Home owners with large lawns, caretakers and small contractors need to spread fertiliser, grass seed and ice melt evenly on foot. We want a walk-behind broadcast spreader: a two-wheeled push machine that throws granules in a wide fan. One person fills it from bags, sets a rate, walks, and shuts the flow at every turn. It lives outdoors or in a damp shed, among salt and fertiliser dust, and must keep rain off the load.

The maker builds wheeled garden equipment. It can't pay for separate left-hand and right-hand tools, and its line staff can make one adjustment per machine at most. Tyres and inner tubes must be of the common 8-inch garden size, so that owners can replace them.

| Need | Target or limit |
|---|---|
| Yearly volume | 20,000 |
| Factory cost | 60 euros at most |
| Load | 50 kg (two bags); no lasting bend at 1.5 times that |
| Hopper | at least 50 litres |
| Empty mass | 17 kg at most |
| Overall width | 700 mm at most, for garden gates |
| Height of the hands at work | 900 to 1,200 mm |
| Spread at 5 km/h | at least 2 m wide |
| Balance of the fan | no side gets more than two thirds |
| Rate | at least 10 settings that can be found again |
| Shut | holds back grains of 0.5 mm and larger |
| Hand force on the flow control | 50 N at most |
| Misuse, after which it must still work | 200 N down or 150 N forward on the handle; 150 N on a jammed flow control |
| Left alone on level ground | stays upright, full or empty |
| Life | 500 km of walking |

# The design

**1. Loads to design for**

I size the frame for 57 kg (560 N), which leaves some room above the two bags. At 5 km/h, a wheel of 167 mm radius turns at 79 rpm. I allow 1 Nm of drag on the spinner and 30 N on the shutter.

**2. Hopper over spinner over axle**

With the spinner level, the load stands almost over the axle, so the hands guide and don't carry. The spinner sits above the tyres: its pan's edge is 34 mm higher than their tops, and the fan passes over them.

To park, the machine leans back 11 degrees onto a U-shaped stand. The load's centre, about 475 mm above the axle, then moves 475 x sin 11° = 91 mm behind it. Lifted for work, the stand clears the ground by 59 mm.

**3. Getting 2 m of throw from walking pace**

Granules leave about 370 mm above the ground and fall for 0.27 s. One metre to each side needs about 3.6 m/s. A spinner geared 1:1, with vanes reaching 136 mm, gives only 1.1 m/s. A 56-tooth bevel gear and a 14-tooth pinion give 4:1, 318 rpm and 4.5 m/s, or about 1.2 m to each side.

One wheel drives. With both fixed to the axle, a U-turn would make one skid through π x 512 mm = 1.6 m. One is enough: 1 Nm at the spinner takes 4 Nm / 0.167 m = 24 N at the tyre, and each wheel carries about 70 N even when empty.

**4. A frame from one tube size**

The cost aim decides this: all seven frame tubes are 25 x 2 mm S235.

- The cradle is one loop under the hopper's ledge, whose arms curl down to the axle. The curl stands 201 mm behind the load: 280 N x 201 mm / 770 mm³ = 73 MPa, or 110 MPa at 1.5 times the load, against 235.
- Two cranked braces carry a single stem. Running two tubes up to the hands would add about 0.35 kg.
- With 200 N on the grips, the stem sees 200 N x 416 mm / 770 mm³ = 108 MPa at its upper brace bolt. The arms below the braces see about the same.

**5. Axle and bearings**

The axle is a 16 x 3.5 mm tube. It keeps 90% of a solid bar's bending strength at 68% of the mass. Between the arms it carries 280 N x 87 mm = 24 Nm, which is 110 MPa on the net section at the gear pin's hole. I estimate a peak of about 210 MPa at the hole's edge. That is too much for mild steel in rotating bending, so it is C45.

Ball bearings would cost more and dislike salt. At 79 rpm and 280 N, oil-filled bronze bushings do; their hexagons stop them turning in the arms.

**6. A gearbox without seals**

The nylon gear and acetal pinion run in grease between two glass-filled nylon shells. The shells overlap along the seam to keep out grit, and a 3 mm hole drains water. A ring behind the gear's teeth runs on the wall, 0.3 mm away, so the web can't bend out of mesh. Two snap rings and two screws close the box.

**7. Shutting and metering**

Three ports of 18 x 27 mm open in the hopper floor. They are slanted, so that the ends which open first lie against the spin and keep the fan centred. A 3 mm stainless gate slides beneath them with 0.3 mm of play. Shut, it overlaps their front ends by 12 mm, so slack in the linkage can't open them.

The lever moves the gate 39.9 mm in 64 degrees. Five disc springs press acetal bushes on it with about 620 N. The friction, about 2.6 Nm, holds the lever anywhere and costs 15 N at the grip.

The rate stop could be clamped by friction alone. But 150 N on the lever becomes 150 x 169 / 54 = 470 N or more at the stop, while a knob turned with 1 Nm clamps an M6 bolt with about 830 N and holds some 330 N. So the stop has a toothed key in a serrated slot. Its 2.5 mm pitch gives 13 settings with the ports open.

**8. Hopper and cover**

Sheet steel of 0.8 mm weighs 6.3 kg/m² and rusts in fertiliser; 3 mm polypropylene weighs 2.7 kg/m² and doesn't. A 9.5 mm screen stops lumps, and a wire agitator sweeps over the ports' front ends. The cloth cover has a clear window for checking the level.

With its rim 20 mm lower, the hopper would hold only 46.6 litres, 3.4 short. Those 20 mm add 20 mm x 0.21 m² = 4.2 litres and make 50.8, enough even less the 0.2 litres that the screen fills. They raise the load's centre by about 11 mm.

**Making it, 20,000 a year**

- Frame tubes: cut, bent or notched, drilled in jigs, welded where needed, powder coated. Closed tubes have vents, and the cradle's low ends have drains.
- Braces, rims, bushings and spacers: one tool serves both sides.
- Hopper, spinner, rims, gears, shells, guide, screen, knob and small rings: injection moulded with draft and even walls. The shaft and axle bores of gears, spinner and rims are drilled afterwards.
- Gate, gauge bracket and lever: stamped and folded.
- Axle, shaft, sleeves and friction bushes: cut from stock.
- Cover: die-cut cloth, sewn to its window, corner patches and elastic.
- Bought: tyres, inner tubes, disc springs, pins and fasteners.

**Assembly**

1. Weld cross tube and stand to the cradle, and handlebar to stem; coat them.
2. Bolt on braces and handle; push in the axle bushings.
3. Close the greased gearbox round gear and pinion shaft; add the spinner.
4. Hold it between the arms, push the axle through and pin the gear.
5. Add spacers and wheels; clip one, bolt the other.
6. Screw gate and guide under the hopper, lower it over the shaft, bolt it down and insert the agitator.
7. Build lever and stop into their bracket; bolt this to the stem and connect the rod.
8. Slide the bracket in its slots until the gate shuts fully. This is the one adjustment.
9. Add screen and cover.

**Check against the brief**

| Target | Verdict |
|---|---|
| 20,000 a year; no handed tools | no handed tools: met, as both sides share their pieces; yearly output to be worked out from cycle times |
| 60 euros | not shown, to be costed before release; one tube size, plain bushings and an unsealed gearbox serve it |
| 50 kg, and 1.5 times | at 1.5 times, cradle 110 MPa against 235, axle 1.5 x 110 = 165 MPa against about 340; hopper and rims to be tested |
| 50 litres | met: 50.8 litres, or 50.6 with the screen in |
| 17 kg | met: about 15.0 kg |
| 700 mm wide | met: 629 mm over the cover |
| Hands at 900 to 1,200 mm | met: about 1,050 mm |
| 2 m spread | to be tested; about 2.4 m expected |
| Balance | to be tested; 59/41 at worst by estimate |
| 10 settings | met: 13 |
| 0.5 mm grains | 0.3 mm gap by the sizes; to be tested, as the moulded floor may not be quite flat |
| 50 N at the lever | about 20 N by calculation; to be tested |
| Handle misuse | about 110 MPa against 235 with the load on both grips; all on one grip to be tested |
| Jammed control, 150 N | not shown; gate and guide must be stiffened, see below |
| Stays upright | load 91 mm behind the axle; empty to be tested |
| 500 km | to be tested; axle peak is under its estimated fatigue limit of 285 MPa, but salt and bumps have still to be worked in |
| 8-inch tyres | 203 mm bead seats take 13 x 4.00-8; check with dealers that this size and its inner tube are common |
| Rain, salt and damp | not shown; waterproof cloth and seams must be specified, and the coatings tested in salt spray |

Weak spots, which stay open:

- Two bags fit only if the material weighs 0.99 kg a litre or more. The buyer must say whether two bags of lighter material have to fit.
- With the gate jammed at mid stroke, it begins to yield beside its lug from about 100 N on the lever, and its guide from about 130 N. At 150 N I expect the gate to stay bent by 0.13 mm, within its play, and the guide just to hold. Nearly shut, the rod pushes over a third harder, which I haven't worked out. The gate needs a stiffer section beside its lug, and the guide deeper ribs.
- The hopper's ledge and end bays have almost level floors, and may keep a litre or more of granules until the machine is rocked. They must be made steeper, and the rim raised to keep the 50 litres.
- There is no clutch: pulled backward, the spinner runs backward. I have yet to ask the buyer if that will do.

design.py (build123d, millimetres) builds the pieces and their assembly, and ends with product, the parts list, where each made piece names the folder of its shop programs. Its other words: bodies: what moves as one, the first standing still; joins: how the copies of a body hold; joints: a tree, each at 0 in the pose drawn; after: joints that move first; holds_by: the pair that keeps a setting, or hand, or load; flexible: thin and springy; stops: copies that meet at the end of a range; loops: pins that close a linkage; couples: gears, screws, belts and cables; rolls: how it runs on the floor; order: each copy with the way it comes from, and how far; show: about six seconds of the product at work; set: formed after fitting; comes_out: pulls right out; along: threaded on before the wire is fixed; carries: the load of its use; yearly: how many are made in a year; spec: the ratings, loads, sizes and flows of such a product. Part 1 of 2:

FILE: design.py
"""Walk-behind broadcast spreader, parked on its stand.

Sizes are measured from the middle of the axle with the spinner level: x along the axle, y back, z up.
Names that end in _S run up the handle, names that end in _N stand square to it.
"""
from functools import cache
from math import acos, atan2, cos, degrees, hypot, pi, radians, sin, sqrt, tan

from build123d import *


# Stance
WHEEL_R, WHEEL_X = 167, 256
LEAN, RAKE = 11, 50.5
AXLE_TURN, IDLE_TURN, SPINNER_TURN = 44, 80, 4

# Mouldings
PRESS, BARB, DRAFT = 0.08, 0.4, 0.6

# Frame
TUBE, BEND_R, CORNER_R, CURL_R = 25, 50, 60, 75
TUBE_WALL = 2
ARM_X, CRADLE_Z, CRADLE_FRONT = 175, 346, -166
TOE, ARM_FLAT, CROSS_S = 28, 54, 116
COPE, WELD_GAP = 6, 0.4  # a notched tube ends this far from its mate's axis; the weld's root gap lets the cross tube swing in between the arms
BOLT_HOLE, HOLE_RUN = 6.6, 32
VENT, DRAIN_S = 4, 62  # lets closed tubes breathe and drain
FRAME_BOLTS_S, HOPPER_BOLTS_Y = (145, 217), (-72, 72)
FRAME_HOLE, SADDLE_T = 8.3, 1.5  # close on the plain shanks of M8 bolts, so that the handle can't rock
BRACE_FOOT_S, BRACE_KNEE_S, BRACE_ANGLE = 133, 288, 30
BRACE_FLAT = 103
STEM_FOOT_S, STEM_BOLTS_S, BRACE_TOP_S = 525, (545, 675), 695
STAND_X, STAND_ANGLE, STAND_R = 75, 37, 38
BAR_S, BAR_X, BAR_END, BAR_SWEEP, BAR_DROOP = 1172, 176, 126, 34, 80
GRIP_L, GRIP_D, GRIP_SQUEEZE = 104, 30, 1.5

# Axle and wheels
AXLE_D, AXLE_WALL, AXLE_L, BUSH_BORE, HUB_BORE, LEAD_IN = 16, 3.5, 600, 16.3, 16.5, 0.5
BUSH_HEX, BUSH_L, BUSH_HOLE, END_PLAY = 22, 19, 22.3, 0.8
BUSH_FLANGE_D, BUSH_FLANGE = 30, 3
BEAD_R, BEAD_Z, SEAT_Z = 101.5, 36, 26  # bead seat of an 8 inch rim
WELL_R, WELL_Z = 91, 21  # the well that lets a bead pass over the lip
WELL_ROUND, HEEL_ROUND = 8, 3  # in the two corners that the tyre's pressure pulls open
LIP_R, LIP_Z, RIM_WALL = 112, 47, 3
HUB_IN, HUB_OUT, HUB_R, BOSS_R, RIBS, RIB_T = 65, 32, 11.5, 23, 6, 2.4
DRIVE_Z, DRIVE_HOLE = -57, 6.2
VALVE_Z, VALVE_HOLE, VALVE_R, VALVE_L = 13, 10, 70, 32  # rim hole and stem of a bent TR87 valve
TYRE_W, TYRE_WALL, TREAD_DEPTH, TREAD_PITCHES, TREAD_ROW, GROOVE = 104, 5, 5.5, 34, 25, 2.4
WIRE_D, WIRE_HOLE = 3, 3.2

# Gearbox
MODULE, GEAR_TEETH, PINION_TEETH, FACE, SHIFT, BACKLASH = 2, 56, 14, 12, 0.3, 0.35
GEAR_R = MODULE * GEAR_TEETH / 2
GEAR_BACK, GEAR_THRUST, SLEEVE_D, SLEEVE_X, GEAR_PIN_X, GEAR_PIN_HOLE = 19, 24.5, 22, (-45, 39), -38.5, 4
BACKING_R, BACKING_W = GEAR_R - FACE / 2, 1.8  # a ring behind the gear's teeth runs on the greased wall and keeps them in mesh
PINION_HUB_D, PINION_BORE, PINION_Z, PINION_PIN_Z, PINION_PIN_D = 17, 10.1, (33, 58.5), 38.5, 3
BOX_R, BOX_BAND, BOX_WALL, BOX_PLAY = 64, (5, 22.5), 2.5, 0.3
COLLAR_D, COLLAR_X, NECK_D, NECK_Z, RING_L, RING_WALL = 26, (-34, 41), 19, 88, 11, 2
TONGUE_T, TONGUE_H, TONGUE_PLAY, BOX_DRAIN, BOX_DRAIN_X = 1.1, 2, 0.25, 3, 11
EAR_X, EAR_Z, EAR_R, EAR_T, EAR_BOSS = 14, 69, 4, 3, 10  # two screws beside the neck take the pinion's thrust

# Spinner
SHAFT_D, SHAFT_Z, SHAFT_BORE = 10, (27, 290), 10.3
SPINNER_Z, SPINNER_SIDE, SPINNER_DISH, SPINNER_WALL = 181, 200, 20, 2.5
SPINNER_HUB, SPINNER_HUB_D, SPINNER_BORE, VANE_TIP = (-16, 37), 17, 10.2, 33
SPINNER_SCREW_Z, SPINNER_HOLE = -9, 4.2
AGITATOR_Z, AGITATOR_REACH = 282, 46

# Hopper: rows of height, half width, front, back and corner radius
WALL, FLOOR_Z, LEDGE_Z, TOP_Z, RIM_H = 3, 265, CRADLE_Z + TUBE / 2, 601, 30
FUNNEL = [(FLOOR_Z, 72, -64, 98, 12), (LEDGE_Z, 148, -141, 141, 20)]
BOWL = [(LEDGE_Z, 190, -152, 152, 70), (LEDGE_Z + 12, 191, -153, 153, 70), (426, 268, -183, 183, 30), (TOP_Z, 275, -192, 192, 30)]
RIM_X, RIM_Y, RIM_R, RIM_ROUND = 312, 217, 50, 16
PANEL_X, PANEL_R, PANEL_Z, PANEL_DRAFT = 281, 179, 545, 1.5
PORT_PITCH, PORT_W, PORT_Y = 23, 18, (30, 57)
PORT_SHIFT = (-9, 7)  # the ends that open first lie against the spin, so that the fan stays centred at every rate
FLOOR_BUSH_D, FLOOR_BOSS, FLOOR_NECK, FLOOR_TIP, FLOOR_SLIT = 15, 8, 8.4, 11, 1.5
GUIDE_SCREWS = [(x, y) for x in (-54, 54) for y in (32, 88)]
SCREW_BOSS, SCREW_DEPTH = 16, 13.5
SCREEN_X, SCREEN_Y, SCREEN_R, SCREEN_H, SCREEN_BAR, SCREEN_CELLS = 163, 146, 36, 7, 2.5, (27, 24)  # a mesh of 9.5, half a port's width

# Gate, drawn open
GATE_T, GATE_W, GATE_Y, GATE_PLAY, OVERTRAVEL = 3, 88, (58, 186), 0.3, 3
LUG_Y, LUG_W, LUG_TIP, LUG_H, LUG_TOP, LUG_BEND, LUG_WINDOW = 160, 30, 16, 16, 24, 3, (31, 39)
GUIDE_X, GUIDE_Y, GUIDE_T, GUIDE_H, GUIDE_LIPS_Y = 62, (10, 165), 4, 8, (108, 158)
GUIDE_FLOOR, GUIDE_RIB_X, GUIDE_RIB_H, GUIDE_RIB_Y = GATE_T + GATE_PLAY + 2.5, 47, 22, (60, 110)

# Control, drawn with the lever against the stop at its highest setting
GAUGE_S, GAUGE_N, GAUGE_T, GAUGE_BEND, PACKER = (891, 1048), (-15, 75), 2, 2, 3
GAUGE_X = TUBE / 2 + PACKER
GAUGE_BOLTS_S = (942, 1020)
GAUGE_SLOTS_S = [(s - 7, s + 2) for s in GAUGE_BOLTS_S]  # sliding the bracket trims the gate
PIVOT_S, PIVOT_N, TIE_S, TIE_N = 963, 28, 1031, 31
SLOT_W, WINDOW_S, WINDOW_X = 7, 930, -9
NOTCH_PITCH, NOTCH_DEPTH, NOTCHES, KEY_TEETH, KEY_H = 2.5, 1.2, 29, 4, 1.8  # the slot's edges are serrated for the stop's key
TICKS, TICK_L, TICK_W, TICK_DEPTH, TICK_X = 8, 5, 1, 0.2, 9  # one at every second notch, from wide open to shut
LEVER_T, LEVER_W, LEVER_OFFSET, LEVER_L, LEVER_REACH, LEVER_BEND = 4, 22, 20, 170, 80, 4
LEVER_LEAN, SHUT_LEAN = 5, -59  # wide open, and against the slot's end
LEVER_GRIP_L, LEVER_GRIP_WALL = 56, 2
CRANK, CRANK_THREAD, SHOULDER_L, ACCESS_D, PIN_HOLE, PIN_GRIP = (25, 6), 5, 4, 14, 6.3, 8
SLEEVE_OD, SLEEVE_WALL = 12, 2.5
PIVOT_D, PIVOT_WALL, PIVOT_L, PIVOT_HOLE = 10, 1.5, 40, 10.4  # the pivot bolt is tightened on this sleeve, never on the lever
PAD_D, PAD_BORE, PAD_HOLE = 22, 10.2, 22.4  # friction bushes on both faces of the lever
DISCS, DISC_D, DISC_T, DISC_H = 5, 20, 0.8, 1.05  # DIN 2093 B 20 springs, 1.35 high when free, press the bushes with 620 N
ROD_D, ROD_WALL, ROD_FLAT, ROD_END = 10, 1.5, 22, 9
SQUARE = 6.4  # neck of a DIN 603 M6 carriage bolt
STOP_T, STOP_R, STOP_NOSE, STOP_LIFT, KNOB_WASHER, KNOB_H, KNOB_R, KNOB_FLOOR = 4, 13, 18, 2, 2, 22, 15, 4

# Cover, cut flat and sewn
CLOTH, FILM, LAP, COVER_PLAY, SKIRT_Z = 1, 0.5, 10, 0.5, 565
WINDOW_INSET, WINDOW_R, PEAK_Z = 95, 28, 624
HEM, HEM_H, HEM_T, GATHERS = (551, 286, -189.3, 189.3, 17), 20, 1.5, 180  # where the elastic hugs the hopper

# Places worked out from the sizes
PARKED = Pos(0, 0, WHEEL_R) * Rot(-LEAN, 0, 0)
SLOPE = Rot(RAKE, 0, 0)
RAKED = PARKED * SLOPE
FLAT_X = ARM_X + TUBE_WALL
HUB_X = WHEEL_X - HUB_IN
CLIP_X = -(WHEEL_X + HUB_OUT + END_PLAY + 3 + WIRE_HOLE / 2)
ROD_X = LEVER_T / 2 + 0.2 + ROD_D / 2
GATE_Z = FLOOR_Z - GATE_PLAY - GATE_T
DISCS_X = PIVOT_L - GAUGE_X - DISCS * DISC_H
FRICTION_L, THRUST_L = GAUGE_X - LEVER_T / 2, DISCS_X - LEVER_T / 2


def spot(place, *point):
    return (place * Pos(*point)).position


def way(place, *direction):
    return spot(place, *direction) - place.position


def lever_place(lean):
    return Plane((LEVER_T / 2, PIVOT_S, PIVOT_N), (0, sin(radians(lean)), cos(radians(lean))), (-1, 0, 0)).location


def lever_edge(lean, n, side=1):
    """Where the lever's rear (1) or front (-1) edge crosses the height n."""
    return PIVOT_S + (LEVER_OFFSET + side * LEVER_W / 2 + (n - PIVOT_N) * sin(radians(lean))) / cos(radians(lean))


CRANK_AT = spot(lever_place(LEVER_LEAN), *CRANK, 0)
ROD_TOP, ROD_TOP_SHUT = (spot(SLOPE * lever_place(lean), *CRANK, LEVER_T / 2) for lean in (LEVER_LEAN, SHUT_LEAN))
ROD_FOOT = Vector(0, LUG_Y, GATE_Z + LUG_H)
ROD_SPAN = (ROD_TOP - ROD_FOOT).length
STROKE = LUG_Y - ROD_TOP_SHUT.Y + sqrt(ROD_SPAN**2 - (ROD_TOP_SHUT.Z - ROD_FOOT.Z) ** 2)
STOP_S = lever_edge(LEVER_LEAN, GAUGE_N[1] + STOP_T) + STOP_NOSE
STOP_TRAVEL = STOP_S - STOP_NOSE - lever_edge(SHUT_LEAN, GAUGE_N[1] + STOP_LIFT)
SLOT_S = (lever_edge(SHUT_LEAN, GAUGE_N[1], -1), STOP_S + SQUARE / 2)
TICKS_S = [STOP_S - STOP_NOSE - 2 * NOTCH_PITCH * k for k in range(TICKS)]
STAND_L = (spot(RAKED, 0, CROSS_S, 0).Z - TUBE / 2) / sin(radians(STAND_ANGLE + LEAN))

# Corners of the bent tubes, and the holes in tubes as centre, direction and diameter
X, Y, Z = Vector(1, 0, 0), Vector(0, 1, 0), Vector(0, 0, 1)
ARM_PATH = [spot(SLOPE, 0, -TOE, 0), spot(SLOPE, 0, CRADLE_Z / sin(radians(RAKE)), 0), Vector(0, CRADLE_FRONT, CRADLE_Z)]
CRADLE_PATH = [p - X * ARM_X for p in ARM_PATH] + [p + X * ARM_X for p in ARM_PATH[::-1]]
CRADLE_RADII = (CURL_R, CORNER_R, CORNER_R, CURL_R)
CRADLE_FLATS = ((ARM_FLAT, X), (ARM_FLAT, -X))
CRADLE_HOLES = [hole for x in (-ARM_X, ARM_X) for hole in (
    (X * x, X, BUSH_HEX),
    (spot(SLOPE, x, DRAIN_S, -HOLE_RUN / 2), way(SLOPE, 0, 0, 1), VENT),
    *((spot(SLOPE, x, s, 0), X, FRAME_HOLE) for s in FRAME_BOLTS_S),
    *((Vector(x, y, CRADLE_Z), Z, BOLT_HOLE) for y in HOPPER_BOLTS_Y))]
BRACE_IN = ARM_X - 2 * TUBE
BRACE_PATH = [Vector(x, s - BRACE_FOOT_S) for x, s in (
    (0, BRACE_FOOT_S), (0, BRACE_KNEE_S), (-BRACE_IN, BRACE_KNEE_S + BRACE_IN / tan(radians(BRACE_ANGLE))), (-BRACE_IN, BRACE_TOP_S))]
BRACE_FLATS = ((BRACE_FLAT, X),)
BRACE_HOLES = [(Vector(x, s - BRACE_FOOT_S), X, FRAME_HOLE) for x, bolts in ((0, FRAME_BOLTS_S), (-BRACE_IN, STEM_BOLTS_S)) for s in bolts]
BRACE_HOLES += [((BRACE_PATH[1] + BRACE_PATH[2]) / 2, Z, VENT)]
STAND_PATH = [Vector(-STAND_X, COPE), Vector(-STAND_X, STAND_L), Vector(STAND_X, STAND_L), Vector(STAND_X, COPE)]
STAND_HOLES = [(X * x, X, TUBE) for x in (-STAND_X, STAND_X)] + [(Y * (STAND_L + HOLE_RUN / 2), -Y, VENT)]
BAR_TIP = Vector(BAR_X + BAR_END * cos(radians(BAR_SWEEP)), BAR_END * sin(radians(BAR_SWEEP)))
BAR_PATH = [Vector(-BAR_TIP.X, BAR_TIP.Y), X * -BAR_X, X * BAR_X, BAR_TIP]
CROSS_Z = (COPE - ARM_X, ARM_X - COPE)
CROSS_HOLES = [(Z * x, Y.rotate(Axis.Z, RAKE + STAND_ANGLE), TUBE) for x in (WELD_GAP - ARM_X, ARM_X - WELD_GAP)] + [(Vector(0, HOLE_RUN / 2, STAND_X), -Y, VENT)]
STEM_Z = (0, BAR_S - COPE - STEM_FOOT_S)
STEM_HOLES = [(Z * (s - STEM_FOOT_S), X, d) for row, d in ((STEM_BOLTS_S, FRAME_HOLE), (GAUGE_BOLTS_S, BOLT_HOLE), ((BAR_S,), TUBE)) for s in row]
AXLE_HOLES = [(Z * z, Y, d) for z, d in ((WHEEL_X + DRIVE_Z, DRIVE_HOLE), (GEAR_PIN_X, GEAR_PIN_HOLE), (CLIP_X, WIRE_HOLE))]
SHAFT_HOLES = [(Z * z, Y, d) for z, d in ((PINION_PIN_Z, PINION_PIN_D), (SPINNER_Z + SPINNER_SCREW_Z, SPINNER_HOLE), (AGITATOR_Z, WIRE_HOLE))]
ROD_PATH = [Y * -ROD_END, Y * (ROD_SPAN + ROD_END)]
ROD_FLATS = ((ROD_FLAT, -X), (ROD_FLAT, -X))
ROD_HOLES = [(Y * y, X, PIN_HOLE) for y in (0, ROD_SPAN)] + [(Y * 2 * ROD_FLAT, Z, VENT)]


def drills(holes):
    return [Solid.make_cylinder(d / 2, HOLE_RUN, Plane(at - along * HOLE_RUN / 2, z_dir=along)) for at, along, d in holes]


def straight_tube(d, wall, ends, holes=(), lead_in=0):
    with BuildPart() as tube:
        with BuildSketch(Plane.XY.offset(ends[0])):
            Circle(d / 2)
            if wall:
                Circle(d / 2 - wall, mode=Mode.SUBTRACT)
        extrude(amount=ends[1] - ends[0])
        if lead_in:
            chamfer(tube.edges().filter_by(GeomType.CIRCLE).group_by(SortBy.RADIUS)[-1], lead_in)
        if holes:
            add(drills(holes), mode=Mode.SUBTRACT)
    return tube.part


def flat_end(d, wall, length, flush):
    """A tube's end pressed shut, in its middle or flush to its +x side; the tube is round at z = 0."""
    width, neck = pi * (d - wall) / 2 + wall, 1.2 * d
    with BuildPart() as end:
        for t, mode in ((0, Mode.ADD), (wall - 0.05, Mode.SUBTRACT)):
            r, thin = d / 2 - (wall if t else 0), wall - t
            ring = [Vector(r, 0).rotate(Axis.Z, a) for a in (-20, 0, 20, 90, 160, 180, 200, 270, 340)]
            a, b, c, e = [Vector((d / 2 - wall) * flush + x * thin, y * (width / 2 - wall), neck) for x, y in ((1, -1), (1, 1), (-1, 1), (-1, -1))]
            round_end = Wire([Edge.make_three_point_arc(*ring[k:k + 3]) for k in (0, 2, 4, 6)])
            shut_end = Wire([Edge.make_line(a, b), Edge.make_tangent_arc(b, Y, c), Edge.make_line(c, e), Edge.make_tangent_arc(e, -Y, a)])
            add(Solid.make_loft([round_end, shut_end], ruled=True), mode=mode)
            if not t:
                extrude(Face(shut_end), length, dir=Z)
    return end.part


def bent_tube(corners, radii=BEND_R, flats=(), holes=(), d=TUBE, wall=TUBE_WALL, flush=True):
    """Tube or wire through corners; flats: the length and side of each pressed end."""
    corners, ends = list(corners), []
    for (length, side), (tip, near) in zip(flats, ((0, 1), (-1, -2))):
        out = (corners[tip] - corners[near]).normalized()
        corners[tip] = corners[tip] - out * (length + 1.2 * d)
        ends.append(Plane(corners[tip], side, out) * flat_end(d, wall, length, flush))
    with BuildPart() as tube:
        with BuildLine() as path:
            FilletPolyline(corners, radius=radii) if len(corners) > 2 else Line(corners)
        with BuildSketch(Plane(corners[0], z_dir=corners[1] - corners[0])):
            Circle(d / 2)
            if wall:
                Circle(d / 2 - wall, mode=Mode.SUBTRACT)
        sweep(path=path.wire())
        if ends:
            add(ends)
        if holes:
            add(drills(holes), mode=Mode.SUBTRACT)
    return tube.part


def turned(profile):
    """A body of revolution about z from (radius, z) corners; a third number rounds its corner."""
    with BuildPart() as body:
        with BuildSketch(Plane.XZ) as section:
            Polygon(*[corner[:2] for corner in profile], align=None)
            for r, z, rounding in (corner for corner in profile if len(corner) > 2):
                fillet(section.vertices().sort_by_distance((r, z, 0))[0], rounding)
        revolve(axis=Axis.Z)
    return body.part


def flare(length):
    return abs(length) * tan(radians(DRAFT))


def cored(d, small, wide):
    """Corners of the tapered, undersize hole that a mould leaves for a drill of diameter d."""
    return [(d / 2 - 0.2 - flare(wide - small), small), (d / 2 - 0.2, wide)]


def lofted(rows):
    """A body through rounded rectangles: rows of height, half width, front, back and corner radius."""
    with BuildPart() as body:
        for z, x, front, back, r in rows:
            with BuildSketch(Plane((0, (front + back) / 2, z))):
                RectangleRounded(2 * x, back - front, r)
        loft(ruled=True)
    return body.part


def inset(row, by, rise=0):
    z, x, front, back, r = row
    return z + rise, x - by, front + by, back - by, r - by


def level_edges(body, z):
    return [e for e in body.edges() if all(abs((e @ t).Z - z) < 0.01 for t in (0, 0.5, 1))]


# Frame

def make_cradle():
    with BuildPart() as cradle:
        add(bent_tube(CRADLE_PATH, CRADLE_RADII, CRADLE_FLATS, CRADLE_HOLES, flush=False))
        with BuildSketch(Plane.YZ):
            RegularPolygon(BUSH_HOLE / 2, 6, major_radius=False, rotation=RAKE)
        extrude(amount=ARM_X + TUBE, both=True, mode=Mode.SUBTRACT)
    return cradle.part


def make_cross_tube():
    return straight_tube(TUBE, TUBE_WALL, CROSS_Z, CROSS_HOLES)


def make_stand():
    return bent_tube(STAND_PATH, STAND_R, holes=STAND_HOLES)


def make_brace():
    return bent_tube(BRACE_PATH, flats=BRACE_FLATS, holes=BRACE_HOLES)


def make_stem():
    return straight_tube(TUBE, TUBE_WALL, STEM_Z, STEM_HOLES)


def make_handlebar():
    return bent_tube(BAR_PATH)


def make_grip():
    wall = (GRIP_D - TUBE) / 2
    with BuildPart() as grip:
        with Locations((0, 0, wall - GRIP_L / 2)):
            Cylinder(GRIP_D / 2, GRIP_L)
        fillet(grip.edges().sort_by(Axis.Z)[-1], 5)
        Cylinder((TUBE - GRIP_SQUEEZE) / 2, GRIP_L, align=(Align.CENTER, Align.CENTER, Align.MAX), mode=Mode.SUBTRACT)
    return grip.part


# Axle and wheels

def make_axle():
    return straight_tube(AXLE_D, AXLE_WALL, (-AXLE_L / 2, AXLE_L / 2), AXLE_HOLES, LEAD_IN)


def make_axle_bushing():
    """Oil-filled; its hexagon is keyed in the cradle's arm, and its flange is shut in between arm and wheel."""
    with BuildPart() as bushing:
        with BuildSketch():
            Circle(BUSH_FLANGE_D / 2)
        extrude(amount=BUSH_FLANGE)
        with BuildSketch() as body:
            RegularPolygon(BUSH_HEX / 2, 6, major_radius=False)
            fillet(body.vertices(), 1.5)
        extrude(amount=-BUSH_L)
        Hole(BUSH_BORE / 2)
    return bushing.part


SPACER_L = HUB_X - END_PLAY - FLAT_X - BUSH_FLANGE


def make_wheel_spacer():
    bore = HUB_BORE / 2
    return turned([(bore + flare(SPACER_L), 0), (HUB_R, 0), (HUB_R - 0.2, SPACER_L), (bore, SPACER_L)])


def both_sides(half):
    return half + [(r, -z, *rounding) for r, z, *rounding in half[::-1] if z]


RIM_MIDDLE = [(BEAD_R - 1.5, SEAT_Z + 1), (WELL_R - 1.5, WELL_Z + 1), (WELL_R - 1.5, 0)]
TYRE_BASE, TYRE_EDGE = WHEEL_R - TREAD_DEPTH, 1.5 * TREAD_ROW + 3
TYRE_INSIDE = [(BEAD_R - 0.3, SEAT_Z + 1), (LIP_R + 2, BEAD_Z), (135, TYRE_W / 2 - TYRE_WALL), (TYRE_BASE - 13, TYRE_EDGE - 1),
               (TYRE_BASE - TYRE_WALL, TYRE_EDGE - 10), (TYRE_BASE - TYRE_WALL, 0)]


def rim_rib(root, side, thick_z, thin_z):
    """A rib from the corners at the hub to the barrel on one side of the web, thinner toward its open side."""
    end = (BEAD_R - 1.5, side * (HUB_OUT - 1))
    with BuildPart() as rib:
        with BuildSketch(Plane.XZ):
            with BuildLine():
                Polyline(end, *[(r, side * z) for r, z in RIM_MIDDLE], *root)
                ThreePointArc(root[-1], (60, end[1] * 0.78), end)
            make_face()
        extrude(amount=RIB_T, both=True)
        with BuildSketch(Plane.YZ):
            thin = RIB_T / 2 - 0.35
            thick = thin + abs(thick_z - thin_z) * 0.01
            Polygon((-thick, thick_z), (thick, thick_z), (thin, thin_z), (-thin, thin_z), align=None)
        extrude(amount=LIP_R, mode=Mode.INTERSECT)
    return rib.part

def make_rim(drilled=True):
    web, barrel = RIM_WALL / 2, BEAD_R - RIM_WALL
    tyre_side = [(WELL_R - RIM_WALL - 0.4, web, 1.2), (WELL_R - RIM_WALL, WELL_Z + 2, WELL_ROUND - 1), (barrel - 0.3, SEAT_Z + 2, 1), (barrel, BEAD_Z + 1.5, 3), (LIP_R - 1.5, LIP_Z),
                 (LIP_R, LIP_Z), (LIP_R, LIP_Z - RIM_WALL), (BEAD_R, BEAD_Z, HEEL_ROUND), (BEAD_R - 0.4, SEAT_Z), (WELL_R, WELL_Z, WELL_ROUND)]
    hub = [(BOSS_R - 2.5, -web, 2), (BOSS_R - 3.5, HUB_OUT - RIM_WALL, 1), (HUB_R + 0.3, HUB_OUT - RIM_WALL, 1), (HUB_R - 0.5, -HUB_IN),
           *cored(HUB_BORE, HUB_OUT, -HUB_IN)[::-1], (BOSS_R - 0.5, HUB_OUT, 3), (BOSS_R + 0.5, web, 1.2)]
    with BuildPart() as rim:
        add(turned(hub + both_sides(tyre_side)))
        with PolarLocations(0, RIBS):
            add(rim_rib([(BOSS_R - 1, 0), (BOSS_R - 1, HUB_OUT - 4)], 1, 0, HUB_OUT))
            add(rim_rib([(BOSS_R - 1, 0), (BOSS_R - 1.5, HUB_OUT - 2), (HUB_R - 1.5, HUB_OUT - 2), (HUB_R - 1.5, 2 - HUB_OUT)], -1, HUB_OUT, -HUB_OUT))
        add(drills([(Vector(0, WELL_R, VALVE_Z), Y, VALVE_HOLE)]), mode=Mode.SUBTRACT)
        if drilled:
            Hole(HUB_BORE / 2)
            add(drills([(Z * DRIVE_Z, Y, DRIVE_HOLE)]), mode=Mode.SUBTRACT)
    return rim.part


def make_tyre():
    pitch, base, edge, side = 360 / TREAD_PITCHES, TYRE_BASE, TYRE_EDGE, TYRE_W / 2
    end, wide, slim = (radians(pitch) * WHEEL_R - GROOVE) / 2, (TREAD_ROW - GROOVE) / 2 + 2.5, (TREAD_ROW - GROOVE) / 2 - 2.5
    half = [(6 - end, 0), (-end, slim + 1), (2.5 - end, wide), (-1, wide), (2, slim), (end, slim)]
    with BuildPart() as blocks:
        for z, turn in ((0, 0), (-TREAD_ROW, pitch / 2), (TREAD_ROW, pitch / 2)):
            with BuildSketch(Plane.YZ.rotated((0, 0, turn + pitch)).offset(base - 4)):
                with Locations((0, z)):
                    Polygon(*[(t, -w) for t, w in half], (end + 5.5, 0), *half[:0:-1], align=None)
            extrude(amount=15)
        Sphere(WHEEL_R, mode=Mode.INTERSECT)
    with BuildPart() as lugs:
        with BuildSketch(Plane.XZ.rotated((0, 0, 1))):
            Polygon((base - 12, edge + 0.8), (base + 1.2, edge + 0.8), (base, side - 5), (base - 4, side - 2), (base - 12, side - 1), align=None)
            mirror(about=Plane.XZ)
        revolve(axis=Axis.Z, revolution_arc=0.38 * pitch)
    with BuildPart() as tyre:
        with BuildSketch(Plane.XZ) as section:
            with BuildLine():
                Polyline((base, 0), (base, edge), (base - 6, side - 4))
                ThreePointArc((base - 6, side - 4), (135, side), (LIP_R, LIP_Z - RIM_WALL))
                Polyline((LIP_R, LIP_Z - RIM_WALL), (BEAD_R, BEAD_Z), *TYRE_INSIDE)
                mirror(about=Plane.XZ)
            make_face()
            fillet(section.vertices().filter_by_position(Axis.X, BEAD_R - 0.1, BEAD_R + 0.1), HEEL_ROUND)
        revolve(axis=Axis.Z)
        with PolarLocations(0, TREAD_PITCHES):
            add(blocks.part)
        with PolarLocations(0, 2 * TREAD_PITCHES):
            add(lugs.part)
    return tyre.part


def make_inner_tube():
    """Inflated; its valve passes through the rim's well and bends out toward the wheel's open side."""
    base, knee = VALVE_HOLE / 2 - 0.25, Vector(0, VALVE_R, VALVE_Z)
    with BuildPart() as tube:
        with BuildSketch(Plane.XZ) as section:
            Polygon(*both_sides([(WELL_R, WELL_Z), (BEAD_R - 0.4, SEAT_Z), *TYRE_INSIDE]), align=None)
            fillet(section.vertices().group_by(Axis.X)[0], WELL_ROUND)
            offset(amount=-1, kind=Kind.INTERSECTION, mode=Mode.SUBTRACT)
        revolve(axis=Axis.Z)
        with Locations(Plane((0, WELL_R + 0.5, VALVE_Z), z_dir=-Y)):
            add(turned([(0, 0), (base, 0), (base, 8), (0, 8)]))
        add(bent_tube([Vector(0, WELL_R - 2, VALVE_Z), knee, knee + Z * (VALVE_L - 5)], 8, d=7, wall=0))
        with Locations(knee + Z * VALVE_L):
            add(turned([(0, -11), (4.8, -11), (4.5, 0), (0, 0)]))
    return tube.part


# Gearbox

def bevel_tooth(teeth, mate, shift, sections):
    """One tooth along +x of a bevel wheel about z with its apex at the origin, lofted between two planes (normal, distance)."""
    pitch, cone = atan2(teeth, mate), MODULE * hypot(teeth, mate) / 2
    base = pi / 2 - acos(sin(pitch) * cos(radians(20)))
    tip, root = pitch + atan2(MODULE * (1 + shift), cone), pitch - atan2(MODULE * (1.6 - shift), cone)

    def involute(polar):
        return acos(cos(polar) / cos(base)) / sin(base) - acos(tan(base) / tan(polar))

    def half_angle(polar):
        return (pi / 2 + 2 * shift * tan(radians(20)) - BACKLASH / MODULE / 2) / teeth + involute(pitch) - involute(polar)

    start = max(root + 0.004, base + 0.002)
    flank = [(polar, half_angle(polar)) for polar in (start + (tip - start) * k / 4 for k in range(5))]
    foot = (root, flank[0][1] * sin(start) / sin(root) + 0.1 / teeth)
    with BuildPart() as tooth:
        for normal, distance in sections:
            rays = [[Vector(sin(p) * cos(a), side * sin(p) * sin(a), cos(p)) for p, a in (foot, *flank)] for side in (1, -1)]
            left, right = [[ray * (distance / ray.dot(normal)) for ray in side] for side in rays]
            with BuildLine(mode=Mode.PRIVATE) as outline:
                Polyline(left[1], left[0], right[0], right[1])
                Spline(right[1:])
                Line(right[-1], left[-1])
                Spline(left[1:])
            add(Face(outline.wire()))
        loft(ruled=True)
    return tooth.part


def root_slope(teeth, mate, shift):
    return tan(atan2(teeth, mate) - atan2(MODULE * (1.25 - shift), MODULE * hypot(teeth, mate) / 2))


JOURNAL = SLEEVE_D / 2 + BOX_PLAY
GEAR_ROOM = [(-12.5, JOURNAL + 1.5), (BOX_BAND[0] + 1.8, BOX_R - BOX_WALL), (BOX_BAND[1] - BOX_WALL, BOX_R - BOX_WALL), (GEAR_THRUST + BOX_PLAY, JOURNAL)]
PINION_ROOM = [(11, 5), (18, GEAR_R + 0.5), (17, GEAR_R + 1.8), (SHAFT_BORE / 2, PINION_Z[1] + BOX_PLAY + 0.2), (SHAFT_BORE / 2, NECK_Z + 5)]
GEAR_HEEL = (GEAR_R + 1, (GEAR_R + 1) / root_slope(GEAR_TEETH, PINION_TEETH, -SHIFT))
GEAR_SECTIONS = [(Vector(1, 0, 0.04), GEAR_R - FACE + 0.5), (Vector(1, 0, -0.04), GEAR_R - 0.5)]


def box_wall(r, behind=False):
    """Where the gearbox's inside lies at the radius r, on the side that the teeth face or behind them."""
    (a, low), (b, high) = GEAR_ROOM[2:] if behind else GEAR_ROOM[:2]
    return a + (b - a) * (r - low) / (high - low)


def make_bevel_gear(drilled=True):
    """A ring on each side of the web locates it between the gearbox's walls."""
    slope, sleeve = root_slope(GEAR_TEETH, PINION_TEETH, -SHIFT), SLEEVE_D / 2
    toe, heel, web = GEAR_R - FACE - 1.5, GEAR_HEEL[0], GEAR_BACK - 0.5
    near_ring = [(sleeve + 7.9, web - 3), *[(r, box_wall(r) + BOX_PLAY) for r in (sleeve + 8.2, sleeve + 9.8)], (sleeve + 10.1, web - 3)]
    front = [(sleeve - 0.3, SLEEVE_X[0]), (sleeve + 0.3, web - 3, 1), *near_ring, (toe - 8, web - 3), (toe, toe / slope), GEAR_HEEL]
    thrust_ring = [(sleeve + 6.2, web), (sleeve + 6, GEAR_THRUST - 0.5), (sleeve + 4.2, GEAR_THRUST - 0.3), (sleeve + 4, web)]
    back = [(heel - 0.1, GEAR_BACK + 0.3), (toe + 1, toe / slope + 3), (toe - 8, web), *thrust_ring, (sleeve + 0.1, web, 1), (sleeve - 0.1, SLEEVE_X[1])]
    inner, outer = BACKING_R - BACKING_W / 2, BACKING_R + BACKING_W / 2
    backing_ring = [(inner - 0.1, web - 2), *[(r, box_wall(r, behind=True) - BOX_PLAY) for r in (inner, outer)], (outer + 0.1, web - 2)]
    with BuildPart() as gear:
        add(turned(front + back + cored(HUB_BORE, *SLEEVE_X)[::-1]))
        add(turned(backing_ring))
        with PolarLocations(0, GEAR_TEETH, 180 / GEAR_TEETH):
            add(bevel_tooth(GEAR_TEETH, PINION_TEETH, -SHIFT, GEAR_SECTIONS))
        if drilled:
            Hole(HUB_BORE / 2)
            add(drills([(Z * GEAR_PIN_X, Y, GEAR_PIN_HOLE)]), mode=Mode.SUBTRACT)
    return gear.part


def make_pinion(drilled=True):
    slope, toe, hub = root_slope(PINION_TEETH, GEAR_TEETH, SHIFT), GEAR_R - FACE, PINION_HUB_D / 2
    with BuildPart() as pinion:
        add(turned([(hub - 0.2, PINION_Z[0]), (hub, toe), (toe * slope, toe), (GEAR_R * slope, GEAR_R), (GEAR_R * slope - 2, GEAR_R),
                    (hub - 0.5, toe + 5), (hub - 0.8, toe + 5), (hub - 1, PINION_Z[1]), *cored(PINION_BORE, *PINION_Z)[::-1]]))
        with PolarLocations(0, PINION_TEETH):
            add(bevel_tooth(PINION_TEETH, GEAR_TEETH, SHIFT, [(Z, toe), (Z, GEAR_R)]))
        if drilled:
            Hole(PINION_BORE / 2, PINION_Z[1])
            add(drills([(Z * PINION_PIN_Z, Y, PINION_PIN_D)]), mode=Mode.SUBTRACT)
    return pinion.part


def collar(end, out):
    """Corners of a ring's seat, from its root to its barbed end."""
    seat = (COLLAR_D + PRESS) / 2
    return [(seat, end - out * (RING_L + 2.4)), (seat, end - out * 2), (seat + BARB, end - out * 2), (seat + BARB, end - out * 1.6), (seat - 0.3, end)]


@cache
def gearbox_outside():
    near, far = collar(COLLAR_X[0], -1), collar(COLLAR_X[1], 1)
    with BuildPart() as box:
        with BuildSketch() as lens:
            corners = [(0, COLLAR_X[0] - 0.3), *near[::-1], (COLLAR_D / 2 + 0.5, -15), (BOX_R, BOX_BAND[0]), (BOX_R, BOX_BAND[1]), *far, (0, COLLAR_X[1] + 0.3)]
            Polygon(*[(x, r) for r, x in corners], align=None)
            fillet(lens.vertices().group_by(Axis.Y)[-1], 4)
        revolve(axis=Axis.X)
        add(turned([(0, 5), (13.5, 5), (20.5, GEAR_R + 1), (19, GEAR_R + 4), (NECK_D / 2, GEAR_R + 7), (NECK_D / 2, NECK_Z, 1), (0, NECK_Z + 0.3)]))
        with BuildSketch(Plane.XZ) as ears:
            with Locations((0, EAR_Z + EAR_R)):
                Rectangle(2 * (EAR_X + EAR_R), EAR_Z + EAR_R - GEAR_R - 4, align=(Align.CENTER, Align.MAX))
            fillet(ears.vertices().group_by(Axis.Y)[-1], EAR_R)
        extrude(amount=EAR_T, both=True, taper=1)
        with BuildSketch(Plane.XZ), Locations((-EAR_X, EAR_Z), (EAR_X, EAR_Z)):
            Circle(EAR_R - 0.6)
        extrude(amount=-EAR_BOSS, taper=1)
    return box.part


@cache
def gearbox_room():
    shaft, foot = SHAFT_BORE / 2, PINION_Z[0]
    with BuildPart() as room:
        with BuildSketch() as lens:
            near, far = COLLAR_X[0] - 5, COLLAR_X[1] + 5
            Polygon((near, 0), (near, JOURNAL), (-16, JOURNAL), *GEAR_ROOM, (far, JOURNAL), (far, 0), align=None)
            fillet(lens.vertices().group_by(Axis.Y)[-1], 1.5)
        revolve(axis=Axis.X)
        add(turned([(0, 5), *PINION_ROOM, (0, NECK_Z + 5)]))
        with Locations((BOX_DRAIN_X, 0, -BOX_R)):
            Cylinder(BOX_DRAIN / 2, 4 * BOX_WALL)
        for y in (-BOX_R, 0, BOX_R):  # the shelf that the pinion stands on
            with BuildSketch(Plane.XZ.offset(y)), Locations((7 - BOX_R / 2, foot - 0.1 - BOX_WALL / 2)):
                Rectangle(BOX_R + 2 * flare(y), BOX_WALL + 2 * flare(y))
        loft(ruled=True, mode=Mode.SUBTRACT)
        add(turned([(0, 20), (shaft + 0.3, 20), (shaft + 0.3, foot + 2), (0, foot + 2)]))
    return room.part


def seam(by):
    """The gearbox's inside where its halves meet, grown by so much."""
    with BuildSketch() as inside:
        Polygon(*GEAR_ROOM, *[(x, -r) for x, r in GEAR_ROOM[::-1]], align=None)
        Polygon(*PINION_ROOM, *[(-r, z) for r, z in PINION_ROOM[::-1]], align=None)
        if by:
            offset(amount=by, kind=Kind.INTERSECTION)
    return inside.sketch


def tongue(play):
    """The lip that overlaps the seam all round, but for the collars and the drain; with play, its rebate."""
    with BuildPart() as lip:
        with BuildSketch(Plane.XZ):
            add(seam(TONGUE_T + play))
            if not play:
                add(seam(0), mode=Mode.SUBTRACT)
                with Locations((BOX_DRAIN_X, -BOX_R)):
                    Rectangle(BOX_DRAIN + 1, 4 * BOX_WALL, mode=Mode.SUBTRACT)
            Rectangle(2 * BOX_R, COLLAR_D + 6 - 2 * play, mode=Mode.SUBTRACT)
            with Locations((0, NECK_Z - 2 + play)):
                Rectangle(BOX_R, BOX_R, align=(Align.CENTER, Align.MIN), mode=Mode.SUBTRACT)
        extrude(amount=-TONGUE_H - play)
    return lip.part


def gearbox_shell(side):
    """The half on one side of y = 0: the front one has the lip, the rear one its rebate and the screws' pilot holes."""
    with BuildPart() as shell:
        add(gearbox_outside())
        split(bisect_by=Plane.XZ, keep=Keep.TOP if side < 0 else Keep.BOTTOM)
        add(gearbox_room(), mode=Mode.SUBTRACT)
        add(tongue(0) if side < 0 else tongue(TONGUE_PLAY), mode=Mode.ADD if side < 0 else Mode.SUBTRACT)
        add(drills([(Vector(x, 0, EAR_Z), Y, 3.4 if side < 0 else 2.4) for x in (-EAR_X, EAR_X)]), mode=Mode.SUBTRACT)
    return shell.part


def make_front_shell():
    return gearbox_shell(-1)


def make_rear_shell():
    return gearbox_shell(1)


def make_collar_ring():
    """Acetal, which doesn't swell and go slack in the wet."""
    bore, outside = COLLAR_D / 2, COLLAR_D / 2 + RING_WALL
    return turned([(bore + 0.6, 0), (outside, 0), (outside - 0.2, RING_L), (bore, RING_L), (bore, 3), (bore + 0.1, 1.2)])


# Spinner

def make_spinner_shaft():
    return straight_tube(SHAFT_D, 0, SHAFT_Z, SHAFT_HOLES, LEAD_IN)


def make_spinner(drilled=True):
    hub, half, tip = SPINNER_HUB_D / 2, SPINNER_SIDE / 2, SPINNER_SIDE / sqrt(2) - 5.5
    with BuildPart() as spinner:
        edge = (SPINNER_DISH, half, -half, half, 8)
        add(lofted([(0, 14, -14, 14, 6), edge, inset(edge, 0.1, SPINNER_WALL)]))
        add(lofted([(SPINNER_WALL, 14, -14, 14, 6), (SPINNER_DISH + SPINNER_WALL, half - 1.5, 1.5 - half, half - 1.5, 6.5)]), mode=Mode.SUBTRACT)
        add(turned([(0, SPINNER_HUB[0]), (hub - 0.3, SPINNER_HUB[0]), (hub, 0, 1.2), (hub + 3, 0), (hub + 3, SPINNER_WALL), (hub, SPINNER_WALL, 1.2), (hub - 0.7, SPINNER_HUB[1]), (0, SPINNER_HUB[1])]))
        with BuildPart(mode=Mode.PRIVATE) as vane:
            for r, lean, foot, top in ((hub - 2, 0, 0.2, SPINNER_HUB[1] - 1), (tip, 0.4, SPINNER_DISH + 0.5, VANE_TIP)):
                with BuildSketch(Plane((r, 0, foot), (0, 1, 0), (1, 0, lean / 10))):
                    Polygon((-1.25, 0), (1.25, 0), (0.85, top - foot), (-0.85, top - foot), align=None)
            loft()
        with PolarLocations(0, 4, 45):
            add(vane.part)
        add(turned([(0, SPINNER_HUB[0]), *cored(SPINNER_BORE, *SPINNER_HUB), (0, SPINNER_HUB[1])]), mode=Mode.SUBTRACT)
        if drilled:
            Hole(SPINNER_BORE / 2)
            add(drills([(Z * SPINNER_SCREW_Z, Y, SPINNER_HOLE)]), mode=Mode.SUBTRACT)
    return spinner.part


def hairpin(shaft, reach):
    """Corners and radii of an R-pin: its straight leg runs along y through the shaft, and the hump of its other leg presses on it."""
    hump, eye, flank = (shaft + WIRE_D) / 2 - 0.25, 7, radians(30)
    crest, back = hump / cos(flank), -1.5 * shaft - 23
    waist = (crest - WIRE_D) / tan(flank)
    corners = [(0, reach), (0, back), (2 * eye + 1, back), (2 * eye + 1, back + 13), (WIRE_D, -waist), (crest, 0), (WIRE_D, waist), (WIRE_D + 5, waist + 13)]
    return [Vector(p) for p in corners], (eye, eye, eye, 6, hump, 6)


def make_agitator():
    return bent_tube(*hairpin(SHAFT_D, AGITATOR_REACH), d=WIRE_D, wall=0)


# Hopper

def end_panel(t):
    """The rounded bay at the hopper's +x end, t inside its outer face."""
    with BuildPart() as bay:
        for x, r, z in ((ARM_X + 11, PANEL_R - 12, PANEL_Z - 17), (PANEL_X + 12, PANEL_R + 1, PANEL_Z + 1)):
            with BuildSketch(Plane.YZ.offset(x)):
                with BuildLine():
                    foot = CenterArc((0, z), r - t, 182, 176)
                    spread = (TOP_Z + 20 - z) * tan(radians(2))
                    Polyline(foot @ 1, (r - t + spread, TOP_Z + 20), (t - r - spread, TOP_Z + 20), foot @ 0)
                make_face()
        loft()
        split(bisect_by=Plane((PANEL_X - t, 0, LEDGE_Z), z_dir=(-1, 0, tan(radians(PANEL_DRAFT)))))
        face = bay.faces().filter_by(GeomType.PLANE).sort_by(Axis.X)[-1]
        fillet(face.edges().sort_by(Axis.Z)[:-1], 7 - t)
    return bay.part


@cache
def hopper_body(t):
    """All that lies t inside the hopper's outer face; with t it runs out above the rim."""
    with BuildPart() as body:
        add(lofted([inset(row, t, rise * t) for row, rise in zip(BOWL, (1, 1 / 2, 1 / 3, 1))]))
        fillet(level_edges(body, BOWL[2][0] + t / 3), 10 - t)
        fillet(level_edges(body, LEDGE_Z + t), 5 - t)
        add(lofted([inset(row, t / 2, t) for row in FUNNEL]))
        with PolarLocations(0, 2):
            add(end_panel(t))
        split(bisect_by=Plane.XY.offset(TOP_Z + t), keep=Keep.BOTTOM)
    return body.part


RIM_FOOT = (TOP_Z - RIM_H, RIM_X, -RIM_Y, RIM_Y, RIM_R)


def ports():
    with BuildPart() as holes:
        with BuildSketch(Plane.XY.offset(FLOOR_Z)) as outline:
            side = [(x + PORT_W / 2, y) for x, y in zip(PORT_SHIFT, PORT_Y)]
            with GridLocations(PORT_PITCH, 0, 3, 1):
                Polygon(*side, *[(x - PORT_W, y) for x, y in side[::-1]], align=None)
            fillet(outline.vertices(), 3)
        extrude(amount=WALL, taper=-3)
    return holes.part


def make_hopper():
    floor = FLOOR_Z + WALL
    with BuildPart() as hopper:
        add(lofted([RIM_FOOT, inset(RIM_FOOT, 1, RIM_H)]))
        fillet(level_edges(hopper, TOP_Z), RIM_ROUND)
        groove = lofted([inset(RIM_FOOT, WALL - 0.4), inset(RIM_FOOT, WALL + 1, RIM_H - WALL)])
        add(groove.fillet(RIM_ROUND - WALL, level_edges(groove, TOP_Z - WALL)), mode=Mode.SUBTRACT)
        add(hopper_body(0))
        add(hopper_body(WALL), mode=Mode.SUBTRACT)
        with BuildSketch(Plane.XY.offset(floor)):
            Circle(FLOOR_BUSH_D / 2 + 2.5)
        extrude(amount=FLOOR_BOSS - WALL, taper=2)
        with BuildSketch(Plane.XY.offset(floor)):
            with Locations(*GUIDE_SCREWS):
                Circle(4.6)
        extrude(amount=SCREW_BOSS - WALL, taper=1.5)
        with Locations((0, 0, FLOOR_Z + FLOOR_BOSS)):
            Hole(FLOOR_BUSH_D / 2, FLOOR_BOSS)
        with BuildSketch(Plane.XY.offset(FLOOR_Z)), Locations(*GUIDE_SCREWS):
            Circle(1.68)
        extrude(amount=SCREW_DEPTH, taper=DRAFT, mode=Mode.SUBTRACT)
        with Locations(*[(x, y, LEDGE_Z) for x in (-ARM_X, ARM_X) for y in HOPPER_BOLTS_Y]):
            Hole(BOLT_HOLE / 2 + 0.7, WALL + 1)
        add(ports(), mode=Mode.SUBTRACT)
    return hopper.part


def make_floor_bushing():
    """Four barbed fingers snap through the hopper's floor; the shaft then locks them."""
    bore, seat = SHAFT_BORE / 2, FLOOR_BUSH_D / 2 - 0.05
    with BuildPart() as bushing:
        add(turned([(bore + flare(FLOOR_TIP), -FLOOR_TIP), (seat - 0.5, -FLOOR_TIP), (seat + 0.5, -FLOOR_NECK - 0.5), (seat + 0.55, -FLOOR_NECK), (seat, -FLOOR_NECK),
                    (seat, 0), (seat + 3, 0), (seat + 2.8, 2.5), (bore + 0.1, 2.5), (bore, 0)]))
        with BuildSketch(), PolarLocations(0, 2, angular_range=180):
            Rectangle(2 * FLOOR_BUSH_D, FLOOR_SLIT)
        extrude(amount=-FLOOR_TIP, taper=-1, mode=Mode.SUBTRACT)
    return bushing.part


def make_screen():
    outline = (0, SCREEN_X, -SCREEN_Y, SCREEN_Y, SCREEN_R)
    with BuildPart() as screen:
        add(lofted([outline, inset(outline, 0, SCREEN_H)]))
        add(lofted([inset(outline, SCREEN_BAR + 0.2), inset(outline, SCREEN_BAR, SCREEN_H)]), mode=Mode.SUBTRACT)
        for plane, half, cells in zip((Plane.XZ, Plane.YZ), (SCREEN_X, SCREEN_Y), SCREEN_CELLS):
            with BuildSketch(plane), GridLocations((2 * half - SCREEN_BAR) / cells, 0, cells - 1, 1):
                Trapezoid(SCREEN_BAR, SCREEN_H, 88, align=(Align.CENTER, Align.MIN))
            extrude(amount=SCREEN_X, both=True)
        add(lofted([inset(outline, 0.1), inset(outline, 0.3, SCREEN_H)]), mode=Mode.INTERSECT)
    return screen.part


# Gate

LUG_LEFT = LEVER_T / 2 - GATE_T
LUG_ROOT = LUG_LEFT - LUG_BEND

CHANNEL_END = GATE_Y[0] - STROKE - OVERTRAVEL


def make_gate():
    with BuildPart() as gate:
        with BuildSketch():
            with Locations((0, sum(GATE_Y) / 2 - LUG_Y)):
                RectangleRounded(GATE_W, GATE_Y[1] - GATE_Y[0], 2)
            with Locations((LUG_ROOT - 2, 0)):
                RectangleRounded(*LUG_WINDOW, 1.8, align=(Align.MIN, Align.CENTER), mode=Mode.SUBTRACT)
                Rectangle(4, LUG_W)
        extrude(amount=GATE_T)
        with BuildSketch(Plane.YZ.offset(LUG_ROOT)):
            Rectangle(LUG_W, GATE_T, align=(Align.CENTER, Align.MIN))
        revolve(axis=Axis((LUG_ROOT, 0, GATE_T + LUG_BEND), -Y), revolution_arc=90)
        with BuildSketch(Plane.YZ.offset(LUG_LEFT)) as lug:
            Polygon((-LUG_W / 2, GATE_T + LUG_BEND), (LUG_W / 2, GATE_T + LUG_BEND), (LUG_TIP / 2, LUG_TOP), (-LUG_TIP / 2, LUG_TOP), align=None)
            fillet(lug.vertices().group_by(Axis.Y)[-1], 6)
            with Locations((0, LUG_H)):
                Circle(PIN_HOLE / 2, mode=Mode.SUBTRACT)
        extrude(amount=GATE_T)
    return gate.part


def guide_windows():
    """The opening under the ports, which runs to the channel's end so that nothing packs there, and one under each lip."""
    channel = GATE_W / 2 + GATE_PLAY
    with BuildPart() as windows:
        with BuildSketch():
            with Locations((0, CHANNEL_END + 0.5)):
                RectangleRounded(2 * channel - 9, PORT_Y[1] + 4 - CHANNEL_END, 2, align=(Align.CENTER, Align.MIN))
            with Locations((0, sum(GUIDE_LIPS_Y) / 2)), GridLocations(2 * channel - 7, 0, 2, 1):
                Rectangle(7, GUIDE_LIPS_Y[1] - GUIDE_LIPS_Y[0] + 2)
        extrude(amount=-GUIDE_FLOOR, taper=-3)
    return windows.part


def make_gate_guide():
    """Its top face, z = 0, lies against the hopper's floor."""
    outline, channel = (0, GUIDE_X, *GUIDE_Y, 6), GATE_W / 2 + GATE_PLAY
    depth, lips = GATE_T + GATE_PLAY, GUIDE_LIPS_Y[1] - GUIDE_LIPS_Y[0]
    with BuildPart() as guide:
        add(lofted([inset(outline, 0.2, -GUIDE_H), outline]))
        add(lofted([inset(outline, 2.2, -GUIDE_H), inset(outline, 2.4, -GUIDE_T)]), mode=Mode.SUBTRACT)
        add(lofted([(-GUIDE_FLOOR, GUIDE_RIB_X, GUIDE_Y[0] + 1, GUIDE_Y[1] - 1, 0.5), (-GUIDE_T, GUIDE_RIB_X, GUIDE_Y[0] + 0.5, GUIDE_Y[1] - 1, 0.5)]))
        with GridLocations(2 * GUIDE_RIB_X, 0, 2, 1):  # ribs that carry the rod's thrust to the screws
            add(lofted([(-GUIDE_RIB_H, 1.2, *GUIDE_RIB_Y, 0.5), (-GUIDE_H, 1.45, GUIDE_Y[0] + 1.2, GUIDE_Y[1] - 1.2, 0.5), (-GUIDE_T, 1.5, GUIDE_Y[0] + 1, GUIDE_Y[1] - 1, 0.5)]))
        with Locations((0, CHANNEL_END, 0)):
            Box(2 * channel, GUIDE_Y[1], depth, align=(Align.CENTER, Align.MIN, Align.MAX), mode=Mode.SUBTRACT)
        add(guide_windows(), mode=Mode.SUBTRACT)
        with BuildSketch(Plane((0, sum(GUIDE_LIPS_Y) / 2, 0))):  # lips that hold the gate down behind the floor
            with GridLocations(2 * channel - 3.5, 0, 2, 1):
                Rectangle(8.5, lips)
        extrude(amount=2.5, taper=3)
        with Locations(*GUIDE_SCREWS):
            Hole(2.4, GUIDE_T)
    return guide.part


# Control

def serration(count, play=0):
    """Corners of the slot's +x edge over so many notches, measured from the stop's bolt at its highest setting."""
    return [(SLOT_W / 2 - play + NOTCH_DEPTH * (k % 2), -(k + 3) * NOTCH_PITCH / 2) for k in range(2 * count + 1)]


def gauge_slot():
    """Corners and radii of the slot for lever and stop, with the window that the lever is fitted through."""
    half, notches = SLOT_W / 2, [(x, STOP_S + y, 0.3) for x, y in serration(NOTCHES)]
    corners = [(half, SLOT_S[0], 1), *notches[::-1], (half, SLOT_S[1], 1), (-half, SLOT_S[1], 1), *[(-x, s, r) for x, s, r in notches],
               (-half, WINDOW_S, 1), (WINDOW_X, WINDOW_S, 1), (WINDOW_X, SLOT_S[0], 1)]
    return [(x, s - PIVOT_S, r) for x, s, r in corners]


FAR_HOLES = [(PIVOT_S, PIVOT_N, PAD_HOLE), (CRANK_AT.Y, CRANK_AT.Z, ACCESS_D)]  # for the thrust bush, and for the crank screw and its key


def make_gauge_bracket():
    low, high = GAUGE_N
    with BuildPart() as gauge:
        with BuildSketch(Plane.XZ.offset(PIVOT_S - GAUGE_S[1])):
            for t, mode in ((0, Mode.ADD), (GAUGE_T, Mode.SUBTRACT)):
                with Locations((0, high - t)):
                    RectangleRounded(2 * (GAUGE_X + GAUGE_T - t), 2 * high, GAUGE_BEND + GAUGE_T - t, align=(Align.CENTER, Align.MAX), mode=mode)
            split(bisect_by=Plane((0, low, 0), z_dir=(0, 1, 0)))
        extrude(amount=GAUGE_S[1] - GAUGE_S[0])
        fillet(gauge.edges().filter_by(Axis.X).group_by(Axis.Z)[0], 2)
        with BuildSketch(Plane.YZ):
            with Locations((0, PIVOT_N), (TIE_S - PIVOT_S, TIE_N)):
                Circle(BOLT_HOLE / 2)
            for a, b in GAUGE_SLOTS_S:
                SlotCenterPoint(((a + b) / 2 - PIVOT_S, 0), (b - PIVOT_S, 0), BOLT_HOLE)
        extrude(amount=2 * GAUGE_X, both=True, mode=Mode.SUBTRACT)
        with BuildSketch(Plane.YZ):
            for s, n, d in FAR_HOLES:
                with Locations((s - PIVOT_S, n)):
                    Circle(d / 2)
        extrude(amount=2 * GAUGE_X, mode=Mode.SUBTRACT)
        with BuildSketch(Plane.XY.offset(high)):
            with BuildLine():
                FilletPolyline([c[:2] for c in gauge_slot()], radius=[c[2] for c in gauge_slot()], close=True)
            make_face()
        extrude(amount=GAUGE_T, dir=-Z, mode=Mode.SUBTRACT)
        with Locations(*[(TICK_X, s - PIVOT_S, high) for s in TICKS_S]):
            Box(TICK_L, TICK_W, 2 * TICK_DEPTH, mode=Mode.SUBTRACT)
    return gauge.part


def lever_outline(length):
    """Corners and radii of the lever in the flat, from its pivot along x."""
    front, rear, eye = LEVER_OFFSET - LEVER_W / 2, LEVER_OFFSET + LEVER_W / 2, 12
    return [(-eye, -eye, 11), (eye, -eye, 11), (CRANK[0] + 2 * eye, front, 11), (length, front, 0), (length, rear, 0), (2, rear, 6), (-eye, eye, 6)]


LEVER_KNEE = LEVER_L - LEVER_T - LEVER_BEND


def make_lever():
    corners = lever_outline(LEVER_KNEE)
    with BuildPart() as lever:
        with BuildSketch():
            with BuildLine():
                FilletPolyline([c[:2] for c in corners], radius=[c[2] for c in corners], close=True)
            make_face()
            Circle(PIVOT_HOLE / 2, mode=Mode.SUBTRACT)
            with Locations(CRANK):
                Circle(CRANK_THREAD / 2, mode=Mode.SUBTRACT)
        extrude(amount=LEVER_T, dir=(0, 0, 1))
        revolve(lever.faces().sort_by(Axis.X)[-1], Axis((LEVER_KNEE, 0, LEVER_T + LEVER_BEND), (0, -1, 0)), 90)
        extrude(lever.faces().sort_by(Axis.Z)[-1], LEVER_REACH - LEVER_T - LEVER_BEND)
        fillet(lever.edges().filter_by(Axis.X).group_by(Axis.Z)[-1], 2)
    return lever.part


def make_lever_grip():
    with BuildPart() as grip:
        with BuildSketch(Plane.XY.offset(LEVER_GRIP_WALL)):
            RectangleRounded(LEVER_T + 2 * LEVER_GRIP_WALL, LEVER_W + 2 * LEVER_GRIP_WALL, LEVER_GRIP_WALL + 0.5)
        extrude(amount=-LEVER_GRIP_L)
        fillet(grip.edges().group_by(Axis.Z)[-1], LEVER_GRIP_WALL)
        Box(LEVER_T - 0.3, LEVER_W - GRIP_SQUEEZE, LEVER_GRIP_L, align=(Align.CENTER, Align.CENTER, Align.MAX), mode=Mode.SUBTRACT)
    return grip.part


def make_pivot_sleeve():
    return straight_tube(PIVOT_D, PIVOT_WALL, (0, PIVOT_L))


def make_friction_bush():
    return straight_tube(PAD_D, (PAD_D - PAD_BORE) / 2, (0, FRICTION_L))


def make_thrust_bush():
    return straight_tube(PAD_D, (PAD_D - PAD_BORE) / 2, (0, THRUST_L))


def make_tie_sleeve():
    return straight_tube(SLEEVE_OD, SLEEVE_WALL, (0, 2 * GAUGE_X))


def make_control_rod():
    return bent_tube(ROD_PATH, flats=ROD_FLATS, holes=ROD_HOLES, d=ROD_D, wall=ROD_WALL)
